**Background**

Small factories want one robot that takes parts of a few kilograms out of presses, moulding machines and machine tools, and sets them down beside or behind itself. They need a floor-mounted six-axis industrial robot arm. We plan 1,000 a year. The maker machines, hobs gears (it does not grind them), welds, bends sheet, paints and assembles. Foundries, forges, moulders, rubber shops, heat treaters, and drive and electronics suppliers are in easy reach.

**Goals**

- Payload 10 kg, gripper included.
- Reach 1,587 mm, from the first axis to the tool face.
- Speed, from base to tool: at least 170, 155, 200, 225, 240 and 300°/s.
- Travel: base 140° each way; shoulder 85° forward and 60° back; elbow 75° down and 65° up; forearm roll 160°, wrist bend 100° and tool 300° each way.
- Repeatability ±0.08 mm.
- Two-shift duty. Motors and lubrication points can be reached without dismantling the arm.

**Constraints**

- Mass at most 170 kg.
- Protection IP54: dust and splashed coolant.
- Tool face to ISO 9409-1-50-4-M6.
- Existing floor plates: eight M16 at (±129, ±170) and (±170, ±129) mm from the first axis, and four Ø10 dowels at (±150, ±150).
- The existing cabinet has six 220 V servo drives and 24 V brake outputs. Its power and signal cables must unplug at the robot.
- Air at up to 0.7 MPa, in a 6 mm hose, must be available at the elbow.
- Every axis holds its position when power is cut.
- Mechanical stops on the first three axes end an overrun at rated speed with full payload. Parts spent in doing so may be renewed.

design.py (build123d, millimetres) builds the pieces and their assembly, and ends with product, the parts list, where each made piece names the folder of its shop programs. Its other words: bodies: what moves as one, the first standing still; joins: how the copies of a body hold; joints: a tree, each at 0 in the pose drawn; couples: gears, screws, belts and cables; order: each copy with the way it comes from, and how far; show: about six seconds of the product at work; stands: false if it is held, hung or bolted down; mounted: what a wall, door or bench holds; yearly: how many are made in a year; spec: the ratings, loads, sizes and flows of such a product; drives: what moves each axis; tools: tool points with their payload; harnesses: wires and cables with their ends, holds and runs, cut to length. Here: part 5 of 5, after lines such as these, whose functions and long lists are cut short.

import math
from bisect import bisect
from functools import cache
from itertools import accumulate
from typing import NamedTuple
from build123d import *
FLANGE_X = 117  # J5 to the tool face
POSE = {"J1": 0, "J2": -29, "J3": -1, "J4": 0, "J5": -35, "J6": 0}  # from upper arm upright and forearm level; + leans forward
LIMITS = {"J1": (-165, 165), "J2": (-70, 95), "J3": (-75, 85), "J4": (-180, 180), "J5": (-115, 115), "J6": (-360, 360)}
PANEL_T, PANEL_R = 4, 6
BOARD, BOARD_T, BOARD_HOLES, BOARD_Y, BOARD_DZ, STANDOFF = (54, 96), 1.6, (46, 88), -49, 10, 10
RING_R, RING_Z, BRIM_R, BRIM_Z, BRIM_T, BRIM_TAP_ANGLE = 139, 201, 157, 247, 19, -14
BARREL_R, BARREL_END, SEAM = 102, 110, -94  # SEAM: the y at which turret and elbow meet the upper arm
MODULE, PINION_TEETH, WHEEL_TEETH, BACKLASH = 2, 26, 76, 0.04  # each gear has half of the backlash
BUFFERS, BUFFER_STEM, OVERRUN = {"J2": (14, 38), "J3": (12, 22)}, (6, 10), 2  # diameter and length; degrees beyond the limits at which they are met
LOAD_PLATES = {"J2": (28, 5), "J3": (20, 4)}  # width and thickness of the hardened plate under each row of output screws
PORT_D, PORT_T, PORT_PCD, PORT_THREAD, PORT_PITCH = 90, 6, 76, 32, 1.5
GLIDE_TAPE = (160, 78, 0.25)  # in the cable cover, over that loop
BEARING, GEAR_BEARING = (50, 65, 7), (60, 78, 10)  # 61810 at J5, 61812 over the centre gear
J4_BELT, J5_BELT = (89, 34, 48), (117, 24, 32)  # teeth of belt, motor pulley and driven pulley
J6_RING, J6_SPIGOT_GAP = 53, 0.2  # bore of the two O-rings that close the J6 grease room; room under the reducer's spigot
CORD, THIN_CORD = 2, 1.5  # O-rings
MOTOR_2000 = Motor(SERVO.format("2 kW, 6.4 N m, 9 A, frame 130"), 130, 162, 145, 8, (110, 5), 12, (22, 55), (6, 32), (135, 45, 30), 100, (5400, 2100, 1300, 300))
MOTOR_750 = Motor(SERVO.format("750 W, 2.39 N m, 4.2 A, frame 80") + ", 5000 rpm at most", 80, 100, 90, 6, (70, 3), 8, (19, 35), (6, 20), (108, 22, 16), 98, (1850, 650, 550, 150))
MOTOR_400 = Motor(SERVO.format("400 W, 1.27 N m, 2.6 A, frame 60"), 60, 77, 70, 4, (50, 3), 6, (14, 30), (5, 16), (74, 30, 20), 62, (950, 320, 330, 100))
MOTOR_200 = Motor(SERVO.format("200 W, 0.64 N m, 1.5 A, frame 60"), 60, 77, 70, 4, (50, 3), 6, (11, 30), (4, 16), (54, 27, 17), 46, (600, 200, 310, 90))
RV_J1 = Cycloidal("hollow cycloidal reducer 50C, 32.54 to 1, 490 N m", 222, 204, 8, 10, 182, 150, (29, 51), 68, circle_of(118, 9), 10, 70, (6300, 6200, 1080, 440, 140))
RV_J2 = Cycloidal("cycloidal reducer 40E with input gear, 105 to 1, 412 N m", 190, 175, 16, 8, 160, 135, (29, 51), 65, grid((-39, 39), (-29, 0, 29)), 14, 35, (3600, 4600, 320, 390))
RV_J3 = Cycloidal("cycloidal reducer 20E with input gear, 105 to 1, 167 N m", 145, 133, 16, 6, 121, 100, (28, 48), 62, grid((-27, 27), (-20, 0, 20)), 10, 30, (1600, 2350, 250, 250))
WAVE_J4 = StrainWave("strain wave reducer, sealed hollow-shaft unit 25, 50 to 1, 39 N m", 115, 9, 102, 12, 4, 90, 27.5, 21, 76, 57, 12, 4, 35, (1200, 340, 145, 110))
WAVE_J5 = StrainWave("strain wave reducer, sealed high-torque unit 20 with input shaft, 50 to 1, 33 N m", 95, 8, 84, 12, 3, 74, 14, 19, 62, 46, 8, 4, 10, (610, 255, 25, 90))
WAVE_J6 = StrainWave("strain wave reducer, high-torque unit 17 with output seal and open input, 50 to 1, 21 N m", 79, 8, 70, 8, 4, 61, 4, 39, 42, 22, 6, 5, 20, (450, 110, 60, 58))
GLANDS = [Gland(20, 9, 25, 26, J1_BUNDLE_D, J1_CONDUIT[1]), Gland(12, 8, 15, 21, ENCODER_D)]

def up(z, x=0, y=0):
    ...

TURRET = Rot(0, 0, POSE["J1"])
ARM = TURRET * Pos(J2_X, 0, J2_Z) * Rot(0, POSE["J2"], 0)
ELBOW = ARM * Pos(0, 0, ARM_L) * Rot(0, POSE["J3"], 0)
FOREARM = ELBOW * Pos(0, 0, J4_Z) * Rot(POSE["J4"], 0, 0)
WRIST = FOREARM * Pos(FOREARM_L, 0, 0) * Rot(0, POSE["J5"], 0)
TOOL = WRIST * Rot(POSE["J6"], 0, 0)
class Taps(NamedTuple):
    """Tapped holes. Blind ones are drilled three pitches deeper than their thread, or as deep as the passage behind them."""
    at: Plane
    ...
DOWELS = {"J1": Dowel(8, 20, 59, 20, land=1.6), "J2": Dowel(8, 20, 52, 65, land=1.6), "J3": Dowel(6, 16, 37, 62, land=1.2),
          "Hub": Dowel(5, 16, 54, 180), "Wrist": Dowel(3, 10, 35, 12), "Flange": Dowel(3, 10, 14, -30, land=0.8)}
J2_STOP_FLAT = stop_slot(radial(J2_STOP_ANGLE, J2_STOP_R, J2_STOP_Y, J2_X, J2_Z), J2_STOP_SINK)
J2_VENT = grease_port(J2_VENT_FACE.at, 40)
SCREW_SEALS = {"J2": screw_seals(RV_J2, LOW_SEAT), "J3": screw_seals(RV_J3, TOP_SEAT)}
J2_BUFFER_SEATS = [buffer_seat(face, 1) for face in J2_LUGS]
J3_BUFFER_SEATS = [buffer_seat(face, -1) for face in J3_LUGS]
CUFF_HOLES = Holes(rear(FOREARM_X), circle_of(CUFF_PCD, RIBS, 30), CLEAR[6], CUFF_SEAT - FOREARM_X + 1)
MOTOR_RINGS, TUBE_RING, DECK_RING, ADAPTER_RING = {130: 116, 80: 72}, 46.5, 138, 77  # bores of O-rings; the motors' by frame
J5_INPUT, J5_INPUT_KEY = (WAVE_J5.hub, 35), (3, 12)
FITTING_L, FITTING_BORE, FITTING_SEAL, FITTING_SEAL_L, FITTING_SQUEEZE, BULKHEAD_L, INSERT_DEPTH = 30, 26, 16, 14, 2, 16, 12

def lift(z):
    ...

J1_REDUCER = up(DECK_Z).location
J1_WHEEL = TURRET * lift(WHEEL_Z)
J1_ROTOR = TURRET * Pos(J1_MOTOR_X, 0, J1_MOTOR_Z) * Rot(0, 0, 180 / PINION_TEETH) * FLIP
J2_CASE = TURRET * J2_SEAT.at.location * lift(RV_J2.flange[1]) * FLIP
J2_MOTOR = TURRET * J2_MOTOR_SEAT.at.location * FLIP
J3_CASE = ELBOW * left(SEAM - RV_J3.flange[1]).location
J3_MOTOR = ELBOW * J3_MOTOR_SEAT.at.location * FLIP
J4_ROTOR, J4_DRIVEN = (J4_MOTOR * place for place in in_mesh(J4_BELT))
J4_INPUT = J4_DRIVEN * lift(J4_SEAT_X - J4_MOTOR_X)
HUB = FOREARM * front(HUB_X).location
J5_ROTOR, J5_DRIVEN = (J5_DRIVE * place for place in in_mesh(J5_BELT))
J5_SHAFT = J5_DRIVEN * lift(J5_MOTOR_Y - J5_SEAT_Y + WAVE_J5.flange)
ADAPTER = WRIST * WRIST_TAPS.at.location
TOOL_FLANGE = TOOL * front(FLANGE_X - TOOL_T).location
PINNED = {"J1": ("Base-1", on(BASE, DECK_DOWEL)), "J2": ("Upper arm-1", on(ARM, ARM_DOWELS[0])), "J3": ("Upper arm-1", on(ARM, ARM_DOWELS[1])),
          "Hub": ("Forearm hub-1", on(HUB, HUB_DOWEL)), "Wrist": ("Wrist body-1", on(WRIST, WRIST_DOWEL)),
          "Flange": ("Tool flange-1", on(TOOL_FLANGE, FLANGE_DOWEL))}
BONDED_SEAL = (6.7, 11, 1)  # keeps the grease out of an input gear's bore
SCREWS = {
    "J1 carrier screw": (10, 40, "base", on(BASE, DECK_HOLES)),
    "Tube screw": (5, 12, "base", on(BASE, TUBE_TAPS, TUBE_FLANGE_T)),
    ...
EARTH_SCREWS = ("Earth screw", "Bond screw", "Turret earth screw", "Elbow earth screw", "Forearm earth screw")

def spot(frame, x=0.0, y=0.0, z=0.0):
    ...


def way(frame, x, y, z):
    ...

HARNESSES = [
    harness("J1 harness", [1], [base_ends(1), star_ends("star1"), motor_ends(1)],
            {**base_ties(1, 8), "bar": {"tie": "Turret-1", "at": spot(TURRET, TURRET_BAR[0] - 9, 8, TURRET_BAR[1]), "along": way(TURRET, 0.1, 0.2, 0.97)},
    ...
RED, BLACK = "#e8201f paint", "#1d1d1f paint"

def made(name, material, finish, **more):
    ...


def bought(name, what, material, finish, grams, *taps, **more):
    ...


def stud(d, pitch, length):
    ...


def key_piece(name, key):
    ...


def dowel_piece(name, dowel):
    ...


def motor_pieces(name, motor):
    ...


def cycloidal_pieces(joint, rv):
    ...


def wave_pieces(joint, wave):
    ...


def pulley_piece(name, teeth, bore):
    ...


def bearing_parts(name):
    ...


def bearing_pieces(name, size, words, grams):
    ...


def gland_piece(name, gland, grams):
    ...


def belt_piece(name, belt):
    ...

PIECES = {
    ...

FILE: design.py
    **made("Centre gear", "alloy steel 42CrMo4", "bright steel"), **made("J1 pinion", "alloy steel 42CrMo4", "bright steel"),
    **made("J1 cable tube", "steel C45", "blackened steel"), **made("J4 cable tube", "aluminium 6061-T6", "aluminium"),
    **made("Conduit flange", "aluminium 6061-T6", BLACK), **made("Conduit clamp", "aluminium 6061-T6", "aluminium"),
    **made("Forearm hub", "aluminium 7075-T6", BLACK), **made("J4 pulley", "aluminium 6061-T6", "aluminium"),
    **made("Trunnion", "aluminium 7075-T6", "aluminium"), **made("J6 adapter", "aluminium 6061-T6", RED), **made("Tool flange", "steel C45", "blackened steel"),
    **made("Stop block", "steel C45", "blackened steel"), **made("J1 stop", "structural steel S355", "blackened steel"),
    **made("J2 load plate", "steel C45", "blackened steel"), **made("J3 load plate", "steel C45", "blackened steel"),
    **made("Tube liner", "acetal (POM)", "black plastic"), **made("J5 cable tube", "aluminium 6061-T6", "aluminium"),
    **made("J5 drum", "acetal (POM)", "white plastic"), **made("Loop guide", "acetal (POM)", "white plastic"),
    **made("J4 motor plate", "mild steel S235", "zinc steel"), **made("J5 motor plate", "mild steel S235", "zinc steel"),
    **made("Connector panel", "mild steel S235", BLACK), **made("Battery panel", "mild steel S235", BLACK), **made("Bottom cover", "steel DC01", BLACK),
    **made("Battery clamp", "steel DC01", "zinc steel"), **made("Cable bracket", "steel DC01", "zinc steel"),
    **made("Encoder board", "FR4", "green"),
    **motor_pieces("Motor 2 kW", MOTOR_2000), **motor_pieces("Motor 750 W", MOTOR_750), **motor_pieces("Motor 400 W", MOTOR_400), **motor_pieces("Motor 200 W", MOTOR_200),

    **cycloidal_pieces("J1", RV_J1), **cycloidal_pieces("J2", RV_J2), **cycloidal_pieces("J3", RV_J3),
    **wave_pieces("J4", WAVE_J4), **wave_pieces("J5", WAVE_J5), **wave_pieces("J6", WAVE_J6),
    **pulley_piece("J4 motor pulley", J4_BELT[1], MOTOR_400.shaft[0]), **pulley_piece("J5 motor pulley", J5_BELT[1], MOTOR_200.shaft[0]),
    **pulley_piece("J5 pulley", J5_BELT[2], J5_INPUT[0]), **key_piece("J5 input key", J5_INPUT_KEY),
    **belt_piece("J4 belt", J4_BELT), **belt_piece("J5 belt", J5_BELT),
    **bearing_pieces("J5", BEARING, "sealed, 6.1 kN", (21, 7, 24)), **bearing_pieces("Gear", GEAR_BEARING, "11.4 kN", (43, 12, 49)),
    **bought("J1 input bearing", RV_J1.name, "bearing steel", "ground steel", RV_J1.grams[4]),
    **bought("Power socket", "rectangular bulkhead connector 16B with two levers, crimp insert of 40 poles and earth, 16 A 500 V", "aluminium", "grey paint", 290),
    **bought("Signal socket", "rectangular bulkhead connector 16B with two levers, 16 poles, 10 A 250 V", "aluminium", "grey paint", 260),
    **bought("Socket gasket", "flange gasket for bulkhead connector 16B, nbr", "rubber", "black rubber", 2),
    **bought("Backup cell", "lithium thionyl chloride primary cell ER26500 3.6 V 8.5 Ah with leads", "steel", "#1668b8 plastic", 55),
    **bought("Foam pad", "self-adhesive EPDM foam pad 40 x 48 x 3", "foam", "black rubber", 0.8),
    **bought("Glide tape", "self-adhesive polyester glide film, cut to {} x {} x {}".format(*GLIDE_TAPE), "PET", "white plastic", 4),
    **bought("Standoff", "hexagon standoff M3 x 10, male-female, stud 4 long", "brass", "brass", 2, threads=[stud(3, 0.5, PANEL_T), {"male": False, "d": 3, "pitch": 0.5, "from": [0, 0, STANDOFF], "to": [0, 0, STANDOFF - 7]}]),
    **bought("Air union", "push-in bulkhead union M14 x 1 for 6 mm tube", "brass", "nickel", 20, threads=[stud(14, 1, BULKHEAD_L)]),
    **bought("Air union nut", "panel nut M14 x 1", "brass", "nickel", 3, Taps(up(0), [(0, 0)], 14, 4, fine=1)),
    **bought("Conduit fitting", "conduit gland M32 x 1.5 for corrugated conduit 21, for a slit sealing insert", "brass", "chrome", 110, threads=[stud(PORT_THREAD, PORT_PITCH, 12)]),
    **bought("Conduit seal", "slit sealing insert for conduit gland M32, bundle 15 to 17 mm", "rubber", "black rubber", 6),
    **bought("Cable clip", "nylon P-clip 7 mm, 10 wide, M4, black", "pa6", "black plastic", 0.7, flexible=True),
    **gland_piece("Cable gland", GLANDS[0], 13), **gland_piece("Encoder gland", GLANDS[1], 4),
    **bought("Grease plug", "screw plug DIN908 M10x1, steel, hexagon socket 5, with sealant on the thread", "mild steel S235", "zinc steel", 7, threads=[stud(10, 1, 8)]),
    **bought("Drain plug", "screw plug DIN908 M14x1.5, steel, hexagon socket 6, with sealant on the thread", "mild steel S235", "zinc steel", 18, threads=[stud(14, 1.5, 12)]),
    **bought("Bonded seal", "bonded seal M6, {} x {} x {}, nitrile, 400 bar".format(*BONDED_SEAL), "steel", "zinc steel", 0.34),
    **{name: piece for joint, dowel in DOWELS.items() for name, piece in dowel_piece(f"{joint} dowel", dowel).items()},
    **bought("Pinion washer", "shaft end washer 6.4 x 30 x 2.5", "steel", "bright steel", 13),
    **{f"{name} O-ring": {"bought": f"ORING {bore}x{CORD}"} for name, bore in (("Motor", MOTOR_RINGS[MOTOR_2000.frame]), ("J3 motor", MOTOR_RINGS[MOTOR_750.frame]), ("Tube", TUBE_RING),
                                                                               ("Deck", DECK_RING), ("J2 screw", RV_J2.bolt + 2), ("J3 screw", RV_J3.bolt + 2))},
    "Adapter O-ring": {"bought": f"ORING {ADAPTER_RING}x{THIN_CORD}"}, "J6 O-ring": {"bought": f"ORING {J6_RING}x{THIN_CORD}"},
    "Set screw": {"bought": "ISO4026 M4x5"}, "Plate washer": {"bought": "ISO7089 M4"}, "Earth washer": {"bought": "ISO7089 M4"},
    **{name: {"bought": f"ISO4762 M{d}x{length}", "finish": "zinc steel"} for name, (d, length, _, _) in SCREWS.items()},
}


# ---------------------------------------------------------------- bodies, joints, drives

def each(*names):
    """The copies of these pieces: all the screws of a set, else the copy named or the first."""
    return [copy for name in names for copy in ([f"{name}-{k + 1}" for k in range(len(SCREWS[name][3]))] if name in SCREWS
                                                else [name if name[0] == "@" or name.rpartition("-")[2].isdigit() else f"{name}-1"])]


def motor_case(size, k=1):
    return [f"Motor {size} {part}-{k}" for part in ("stator", "brake", "encoder")]


def motor_shaft(size, k=1):
    return [f"Motor {size} rotor-{k}", f"Motor {size} key-{k}"]


def case_side(joint):
    return [f"{joint} reducer case", f"{joint} main bearing-1", f"{joint} main bearing-2", f"{joint} case O-ring", f"{joint} lip seal"]


def housing_side(joint):
    return [f"{joint} reducer housing", f"{joint} crossed roller bearing"]


def numbered(name, *numbers):
    return [f"{name}-{k}" for k in numbers]


def earth_washers(screws):
    """The washers under one set of earth screws."""
    under = each(*EARTH_SCREWS)
    return numbered("Earth washer", *[under.index(screw) + 1 for screw in each(screws)])


J4_WASHERS, J5_WASHERS = numbered("Plate washer", 1, 2, 3, 4), numbered("Plate washer", 5, 6, 7, 8)
ELBOW_WASHERS, FOREARM_WASHERS = earth_washers("Elbow earth screw"), earth_washers("Forearm earth screw")
J2_PLATES, J3_PLATES = (numbered(f"{joint} load plate", 1, 2) for joint in LOAD_PLATES)
J2_RINGS, J3_RINGS = (numbered(f"{joint} screw O-ring", *range(1, 7)) for joint in SCREW_SEALS)
MEMBERS = {
    "base": ["Base", "J1 reducer carrier"],
    "turret": ["Turret", *case_side("J1"), *case_side("J2"), *motor_case("2 kW"), *motor_case("2 kW", 2), "Motor O-ring-1", "Motor O-ring-2", "J2 cap", "Plug hood",
               "Cable gland", "Encoder gland", "Gear bearing outer ring", "Gear bearing balls", *earth_washers("Turret earth screw"),
               "Stop block-1", "Conduit flange-1", "Conduit fitting-1", "Conduit seal-1", "Grease plug-1", "Grease plug-2", "Grease plug-6", "J2 cap gasket", "Hood gasket"],
    "upper arm": ["Upper arm", "J2 reducer carrier", "J3 reducer carrier", "J2 output O-ring", "J3 output O-ring", "Conduit clamp-1", "Conduit clamp-2",
                  "Stop block-2", *numbered("J2 buffer", 1, 2), "Grease plug-3", "Grease plug-4", *J2_PLATES, *J3_PLATES, *J2_RINGS, *J3_RINGS, "J2 dowel", "J3 dowel"],
    "elbow": ["Elbow housing", *case_side("J3"), *housing_side("J4"), *motor_case("750 W"), *motor_case("400 W"), "J4 motor plate", *J4_WASHERS, "J4 belt",
              "J3 cap", "Elbow cover", "Air union-2", "Air union nut-2", "Conduit flange-2", "Conduit fitting-2", "Grease plug-5", "J3 cap gasket", "Elbow gasket",
              "Conduit seal-2", "J3 motor O-ring", *ELBOW_WASHERS, *numbered("J3 buffer", 1, 2)],
    "forearm": ["Forearm", "Forearm hub", "J4 reducer output", "J4 cable tube", *housing_side("J5"), *motor_case("200 W"), "J5 motor plate", *J5_WASHERS, "J5 belt",
                "Trunnion", "J5 bearing inner ring", "Belt cover", "Cover inlay", "Cable cover", "Cheek gasket-1", "Cheek gasket-2", "Hub dowel", "Cable clip", *FOREARM_WASHERS,
                "Loop guide", "Glide tape"],
    "wrist": ["Wrist body", "J5 reducer output", "J5 bearing outer ring", "J5 bearing balls", "J6 adapter", *motor_case("200 W", 2), *housing_side("J6"),
              "J5 cable tube", "J5 drum", "Wrist dowel", "Adapter O-ring", *numbered("J6 O-ring", 1, 2)],
    "flange": ["Tool flange", "J6 reducer output", "Flange dowel"],
    "J1 gear": ["J1 reducer input", "Centre gear", "Gear bearing inner ring"],
    "J1 rotor": [*motor_shaft("2 kW"), "J1 pinion", "Pinion washer"],
    "J2 rotor": [*motor_shaft("2 kW", 2), "J2 reducer input", "Bonded seal-1"],
    "J3 rotor": [*motor_shaft("750 W"), "J3 reducer input", "Bonded seal-2"],
    "J4 input": ["J4 reducer input", "J4 pulley"],
    "J4 rotor": [*motor_shaft("400 W"), "J4 motor pulley", "Set screw-1"],
    "J5 input": ["J5 reducer input", "J5 input key", "J5 pulley", "Set screw-3"],
    "J5 rotor": [*motor_shaft("200 W"), "J5 motor pulley", "Set screw-2"],
    "J6 rotor": [*motor_shaft("200 W", 2), "J6 reducer input"],
}


def hinge(name, parent, moves, place, axis=(0, 0, 1)):
    limits = {"range": [limit - POSE[name] for limit in LIMITS[name]]} if name in LIMITS else {}
    return {"name": name, "type": "hinge", "on": parent, "moves": moves, "at": spot(place), "axis": way(place, *axis), **limits}


def reducer_couple(follows, joint, ratio, output):
    return {"follows": follows, "drive": joint, "ratio": ratio, "between": each(f"{joint} reducer input", f"{joint} reducer {output}"), "unit": True}


def drive(joint, size, k, rated, peak, speed):
    return {"joint": joint, "by": [f"Motor {size} stator-{k}", f"Motor {size} rotor-{k}"], "rated": rated, "peak": peak, "speed": speed, "brake": True}


# ---------------------------------------------------------------- order of assembly

def first(*names):
    return {"put": each(*names)}


def put(direction, travel, *names):
    """One step for each name, all from one side."""
    return [{"put": each(*([name] if isinstance(name, str) else name)), "from": direction, "travel": travel} for name in names]


def keyed_motor(size, k, rotor):
    return [first(*motor_case(size, k), f"Motor {size} rotor-{k}"), *put(way(rotor, 1, 0, 0), 10, f"Motor {size} key-{k}")]


def cycloidal_unit(joint, place, *more):
    return [first(*case_side(joint)[:3], f"{joint} reducer carrier", *more),
            *put(way(place, 0, 0, 1), 40, f"{joint} case O-ring"), *put(way(place, 0, 0, -1), 10, f"{joint} output O-ring")]


def wave_unit(joint):
    return [*housing_side(joint), f"{joint} reducer output", f"{joint} reducer input"]


def buffers_in(joint, frame, holes):
    return [step for k, hole in enumerate(holes) for step in put(way(frame, *hole.at.z_dir), BUFFER_STEM[1] + 5, f"{joint} buffer-{k + 1}")]


def belt_motor(joint, size, rotor, set_screw):
    return [*keyed_motor(size, 1, rotor), *put(way(rotor, 0, 0, 1), 40, f"{joint} motor plate"), *put(way(rotor, 0, 0, -1), 130, f"{joint} motor screw"),
            *put(way(rotor, 0, 0, 1), 30, f"{joint} motor pulley"), *put(way(rotor, 0, 1, 0), 10, set_screw)]


ABOVE, BELOW, BEHIND, AHEAD, LEFT, RIGHT = [0, 0, 1], [0, 0, -1], [-1, 0, 0], [1, 0, 0], [0, 1, 0], [0, -1, 0]
FORE, AFT, OUTWARD, INWARD = way(ELBOW, 1, 0, 0), way(ELBOW, -1, 0, 0), way(WRIST, 1, 0, 0), way(WRIST, -1, 0, 0)
CLAMP_WAYS_OUT = [[way(ARM, 0, 0, -25), way(ARM, 22, 0, -32), way(ARM, 0, -50, 0)], [way(ARM, 11, 0, 42), way(ARM, 14, 0, 20), way(ARM, 0, -50, 0)]]
ORDER = [
    {"group": "J1 reducer", "steps": [*cycloidal_unit("J1", J1_REDUCER, "J1 reducer input", "J1 input bearing"), *put(BELOW, 10, "Deck O-ring"),
                                      *put(ABOVE, 45, "Centre gear", "Centre gear screw", bearing_parts("Gear"))]},
    {"group": "turret", "steps": [first("Turret"), *put(BELOW, 100, "J1 lip seal", "@J1 reducer", "J1 case screw"), *put(RIGHT, 40, "J2 lip seal")]},
    first("Base"),
    *put(ABOVE, 80, "J1 stop", "J1 stop screw", "J1 buffer", "J1 dowel", "@turret"),
    *put(BELOW, 60, "J1 carrier screw"),
    {"group": "J1 tube", "steps": [first("J1 cable tube"), *put(ABOVE, 170, "Tube O-ring", "Tube liner-1"), *put(BELOW, 90, "Tube liner-2")]},
    *put(BELOW, 295, "@J1 tube"),
    {"put": ["Cable bracket-1"], "path": [[0, 0, -20], [30, 0, 0], [0, 0, -120]]},
    *put(BELOW, 60, "Tube screw", "Bracket screw", earth_washers("Bond screw"), "Bond screw"),
    {"group": "J1 motor", "steps": [*keyed_motor("2 kW", 1, J1_ROTOR), *put(BELOW, 70, "Motor O-ring", "J1 pinion", "Pinion washer", "Pinion screw")]},
    *put(ABOVE, 80, "@J1 motor", "J1 motor screw"),

    {"group": "J2 reducer", "steps": cycloidal_unit("J2", J2_CASE)},
    *put(RIGHT, 60, "@J2 reducer", "J2 case screw"),
    {"group": "upper arm", "steps": [first("Upper arm"), *buffers_in("J2", ARM, J2_BUFFER_SEATS), *put(LEFT, 70, ["J2 dowel", "J3 dowel"], J2_RINGS, J3_RINGS)]},
    *put(RIGHT, 70, "@upper arm", J2_PLATES, "J2 output screw"),
    {"group": "J2 motor", "steps": [*keyed_motor("2 kW", 2, J2_MOTOR), *put(RIGHT, 70, "Motor O-ring-2", "J2 reducer input", "Bonded seal-1", "J2 input screw")]},
    *put(LEFT, 240, "@J2 motor", "J2 motor screw"),

    {"group": "J3 reducer", "steps": cycloidal_unit("J3", J3_CASE)},
    {"group": "J3 motor", "steps": [*keyed_motor("750 W", 1, J3_MOTOR), *put(RIGHT, 70, "J3 motor O-ring", "J3 reducer input", "Bonded seal-2", "J3 input screw")]},
    {"group": "elbow", "steps": [first("Elbow housing"), *buffers_in("J3", ELBOW, J3_BUFFER_SEATS), *put(RIGHT, 60, "J3 lip seal", "@J3 reducer", "J3 case screw"),
                                 *put(LEFT, 190, "@J3 motor", "J3 motor screw")]},
    *put(LEFT, 70, "@elbow"),
    *put(RIGHT, 70, J3_PLATES, "J3 output screw"),

    {"group": "J4 reducer", "steps": [first(*wave_unit("J4")), *put(AFT, 30, "J4 pulley", "J4 pulley screw")]},
    {"group": "hub", "steps": [first("Forearm hub"), *put(FORE, 90, "J4 cable tube", "Hub dowel")]},
    *put(FORE, 90, "@J4 reducer", "J4 case screw", "@hub", "Hub screw"),
    {"group": "J4 motor", "steps": belt_motor("J4", "400 W", J4_ROTOR, "Set screw-1")},
    {"put": ["@J4 motor"], "path": [way(ELBOW, -40, 0, 0), way(ELBOW, 0, 0, 14), way(ELBOW, -130, 0, 0)]},
    {"put": ["J4 belt-1"], "in_place": "wound"},  # the endless belt is slipped over the pulleys with the motor slid in, then tensioned
    *put(AFT, 150, J4_WASHERS, "J4 plate screw", ELBOW_WASHERS, "Elbow earth screw"),

    {"group": "J5 reducer", "steps": [first(*wave_unit("J5")), *put(way(J5_SHAFT, 1, 0, 0), 10, "J5 input key"), *put(RIGHT, 30, "J5 pulley"),
                                      *put(way(J5_SHAFT, 0, 1, 0), 10, "Set screw-3")]},
    {"group": "J5 motor", "steps": belt_motor("J5", "200 W", J5_ROTOR, "Set screw-2")},
    {"group": "trunnion", "steps": [first("Trunnion"), *put(RIGHT, 15, bearing_parts("J5"))]},
    {"group": "adapter", "steps": [first("J6 adapter"), *put(INWARD, 10, "Adapter O-ring", "J6 O-ring-1"), *put(OUTWARD, 10, "J6 O-ring-2")]},
    {"group": "J6 drive", "steps": [*keyed_motor("200 W", 2, ADAPTER), *put(OUTWARD, 40, "@adapter"), *put(INWARD, 110, "J6 motor screw"),
                                    *put(OUTWARD, 50, "J6 reducer input", "J6 input screw", wave_unit("J6")[:3], "J6 case screw")]},
    {"group": "flange", "steps": [first("Tool flange"), *put(INWARD, 15, "Flange dowel")]},
    {"group": "forearm", "steps": [first("Forearm"), *put(FORE, 140, "Wrist body"), *put(RIGHT, 60, "@J5 reducer", "J5 case screw"),
                                   *put(LEFT, 150, "J5 output screw", "J5 cable tube", "@trunnion", "Trunnion screw", "J5 drum", "Loop guide", ["Rear guide screw", "Front guide screw"]),
                                   *put(LEFT, 30, FOREARM_WASHERS, "Forearm earth screw"), *put(RIGHT, 130, "@J5 motor"),
                                   {"put": ["J5 belt-1"], "in_place": "wound"},  # slipped on and tensioned like the J4 belt
                                   *put(RIGHT, 40, J5_WASHERS, "J5 plate screw"),
                                   *put(OUTWARD, 120, "Wrist dowel", "@J6 drive", "J6 through screw", "@flange", "Tool flange screw")]},
    *put(FORE, 40, "@forearm"),
    *[{"put": [screw], "path": [way(FOREARM, 40, 0, 0), way(FOREARM, 0, -y, z)]} for screw, (y, z) in zip(each("Forearm screw"), CUFF_HOLES.points)],

    *put(RIGHT, 30, ["Conduit flange-1", "Conduit flange-2"], ["Turret port screw", "Elbow port screw"], ["Conduit fitting-1", "Conduit fitting-2"]),
    *put(LEFT, 20, earth_washers("Turret earth screw"), "Turret earth screw", "Encoder gland", "Cable gland"),
    # the harnesses are laid here, and then gripped
    *put(RIGHT, 45, numbered("Conduit seal", 1, 2)),
    *[{"put": [clamp], "path": path} for clamp, path in zip(numbered("Conduit clamp", 1, 2), CLAMP_WAYS_OUT)],
    *put(RIGHT, 25, "Clamp screw"), *put(LEFT, 25, "Cable clip", "Clip screw"),
    {"group": "connector panel", "steps": [first("Connector panel"), *put(BEHIND, 45, numbered("Socket gasket", 1, 2), ["Power socket", "Signal socket"], "Socket screw", "Air union-1"),
                                           *put(AHEAD, 25, "Air union nut-1", "Earth washer", "Earth screw", [f"Standoff-{k}" for k in (1, 2, 3, 4)], "Encoder board", "Board screw")]},
    *put(BEHIND, 40, "Panel gasket", "@connector panel", "Panel screw"),
    {"group": "battery panel", "steps": [first("Battery panel"), *put(RIGHT, 40, "Foam pad", "Backup cell-1", "Backup cell-2", "Battery clamp", "Battery screw")]},
    *put(LEFT, 40, "Hatch gasket", "@battery panel", "Hatch screw"),
    *put(BELOW, 20, "Bottom gasket", "Bottom cover", "Bottom screw"),

    *put(LEFT, 20, "Drain plug"), *put(AHEAD, 15, "Grease plug-1"), *put(BEHIND, 15, "Grease plug-6"), *put(list(J2_VENT.at.z_dir), 15, "Grease plug-2"),
    *put(RIGHT, 60, ["Grease plug-3", "Grease plug-4"]), *put(AFT, 15, "Grease plug-5"),
    *put(list(J2_STOP_FLAT.at.z_dir), 30, "Stop block-1", "J2 stop screw"), *put(way(ARM, 1, 0, 0), 30, "Stop block-2", "J3 stop screw"),
    {"group": "cable cover", "steps": [first("Cable cover"), *put(RIGHT, 15, "Glide tape")]},
    *put(LEFT, 70, "J2 cap gasket", "J2 cap", "J2 cap screw", "Hood gasket", "Plug hood", "Hood screw", "J3 cap gasket", "J3 cap", "J3 cap screw",
         "Cheek gasket-2", "@cable cover", "Cable cover screw"),
    {"group": "elbow cover", "steps": [first("Elbow cover"), *put(AFT, 25, "Air union-2"), *put(FORE, 25, "Air union nut-2")]},
    *put(AFT, 40, "Elbow gasket", "@elbow cover", "Elbow cover screw"),
    *put(RIGHT, 30, "Cheek gasket-1", "Belt cover", "Belt cover screw", "Cover inlay", "Type plate"),
]


def pose(seconds, *angles):
    return {"move": {joint: angle - POSE[joint] for joint, angle in zip(POSE, angles)}, "seconds": seconds}


product = {
    "name": "Six-axis industrial robot arm, 10 kg, 1587 mm",
    "yearly": 1000,
    "pieces": PIECES,
    "bodies": {name: each(*members, *[screw for screw, row in SCREWS.items() if row[2] == name]) for name, members in MEMBERS.items()},
    "joins": [["J1 lip seal-1", "Turret-1", "press"], ["J2 lip seal-1", "Turret-1", "press"], ["J3 lip seal-1", "Elbow housing-1", "press"],
              ["J4 cable tube-1", "Forearm hub-1", "press"], ["J5 bearing inner ring-1", "Trunnion-1", "press"], ["Cover inlay-1", "Belt cover-1", "glue"],
              ["Foam pad-1", "Battery panel-1", "glue"], ["Gear bearing inner ring-1", "J1 reducer input-1", "press"], *[[f"Tube liner-{k}", "J1 cable tube-1", "snap"] for k in (1, 2)],
              ["J5 cable tube-1", "Wrist body-1", "press"], ["J5 drum-1", "J5 cable tube-1", "press"], *[[f"Conduit seal-{k}", f"Conduit fitting-{k}", "press"] for k in (1, 2)],
              ["J1 buffer-1", "J1 stop-1", "glue"], ["Type plate-1", "Base-1", "glue"], ["Glide tape-1", "Cable cover-1", "glue"],
              *[[f"{joint} buffer-{k}", link, "press"] for joint, link in (("J2", "Upper arm-1"), ("J3", "Elbow housing-1")) for k in (1, 2)],
              *[[f"{name} dowel-1", copy, "press"] for name, (copy, _) in PINNED.items()]],
    "joints": [hinge("J1", "base", "turret", TURRET * lift(RING_Z)), hinge("J2", "turret", "upper arm", ARM * Pos(0, SEAM, 0), (0, 1, 0)),
               hinge("J3", "upper arm", "elbow", ELBOW * Pos(0, SEAM, 0), (0, 1, 0)), hinge("J4", "elbow", "forearm", HUB),
               hinge("J5", "forearm", "wrist", WRIST, (0, 1, 0)), hinge("J6", "wrist", "flange", TOOL_FLANGE),
               hinge("J1 gear", "turret", "J1 gear", J1_WHEEL), hinge("J1 rotor", "turret", "J1 rotor", J1_ROTOR, (0, 0, -1)),
               hinge("J2 rotor", "turret", "J2 rotor", J2_MOTOR, (0, 0, -1)), hinge("J3 rotor", "elbow", "J3 rotor", J3_MOTOR, (0, 0, -1)),
               hinge("J4 input", "elbow", "J4 input", J4_INPUT), hinge("J4 rotor", "elbow", "J4 rotor", J4_ROTOR),
               hinge("J5 input", "forearm", "J5 input", J5_SHAFT, (0, 0, -1)), hinge("J5 rotor", "forearm", "J5 rotor", J5_ROTOR, (0, 0, -1)),
               hinge("J6 rotor", "wrist", "J6 rotor", ADAPTER)],
    "couples": [reducer_couple("J1 gear", "J1", -32.54, "carrier"),
                {"follows": "J1 rotor", "drive": "J1 gear", "ratio": -WHEEL_TEETH / PINION_TEETH, "between": ["J1 pinion-1", "Centre gear-1"]},
                reducer_couple("J2 rotor", "J2", 105, "carrier"), reducer_couple("J3 rotor", "J3", -105, "carrier"),
                reducer_couple("J4 input", "J4", -50, "output"),
                {"follows": "J4 rotor", "drive": "J4 input", "between": ["J4 motor pulley-1", "J4 pulley-1"], "belt": "J4 belt-1"},
                reducer_couple("J5 input", "J5", -50, "output"),
                {"follows": "J5 rotor", "drive": "J5 input", "between": ["J5 motor pulley-1", "J5 pulley-1"], "belt": "J5 belt-1"},
                reducer_couple("J6 rotor", "J6", -50, "output")],
    # rated and peak: the motor's torque through the gearing at 74 to 80 % efficiency, or the reducer's own rating where that is less
    # speed: the J3 motor turns at 3900 rpm at most, the J2 motor at 2800 for its stop's sake, the others at 3030
    "drives": [drive("J1", "2 kW", 1, 450, 1225, 190), drive("J2", "2 kW", 2, 412, 1029, 160), drive("J3", "750 W", 1, 167, 412, 223),
               drive("J4", "400 W", 1, 39, 98, 254), drive("J5", "200 W", 1, 32.8, 73, 270), drive("J6", "200 W", 2, 21, 44, 342)],
    "tools": [{"on": "Tool flange-1", "at": spot(TOOL, FLANGE_X), "payload_kg": 10}],
    "harnesses": HARNESSES,
    "order": ORDER,
    "show": [pose(1.5, -85, 35, 15, 0, 40, 0), pose(0.6, -85, 50, 12, 0, 28, 90), pose(0.8, -60, 10, -35, 0, 110, 90),
             pose(1.6, 85, 25, -10, 90, -60, -180), pose(1.5, *POSE.values())],
    "stands": False,
    "mounted": ["Base-1"],
    "spec": {"grams": 152000, "volts": 220, "ip": 54, "mates": [["Tool flange-1", "PCD 50"]]},
}
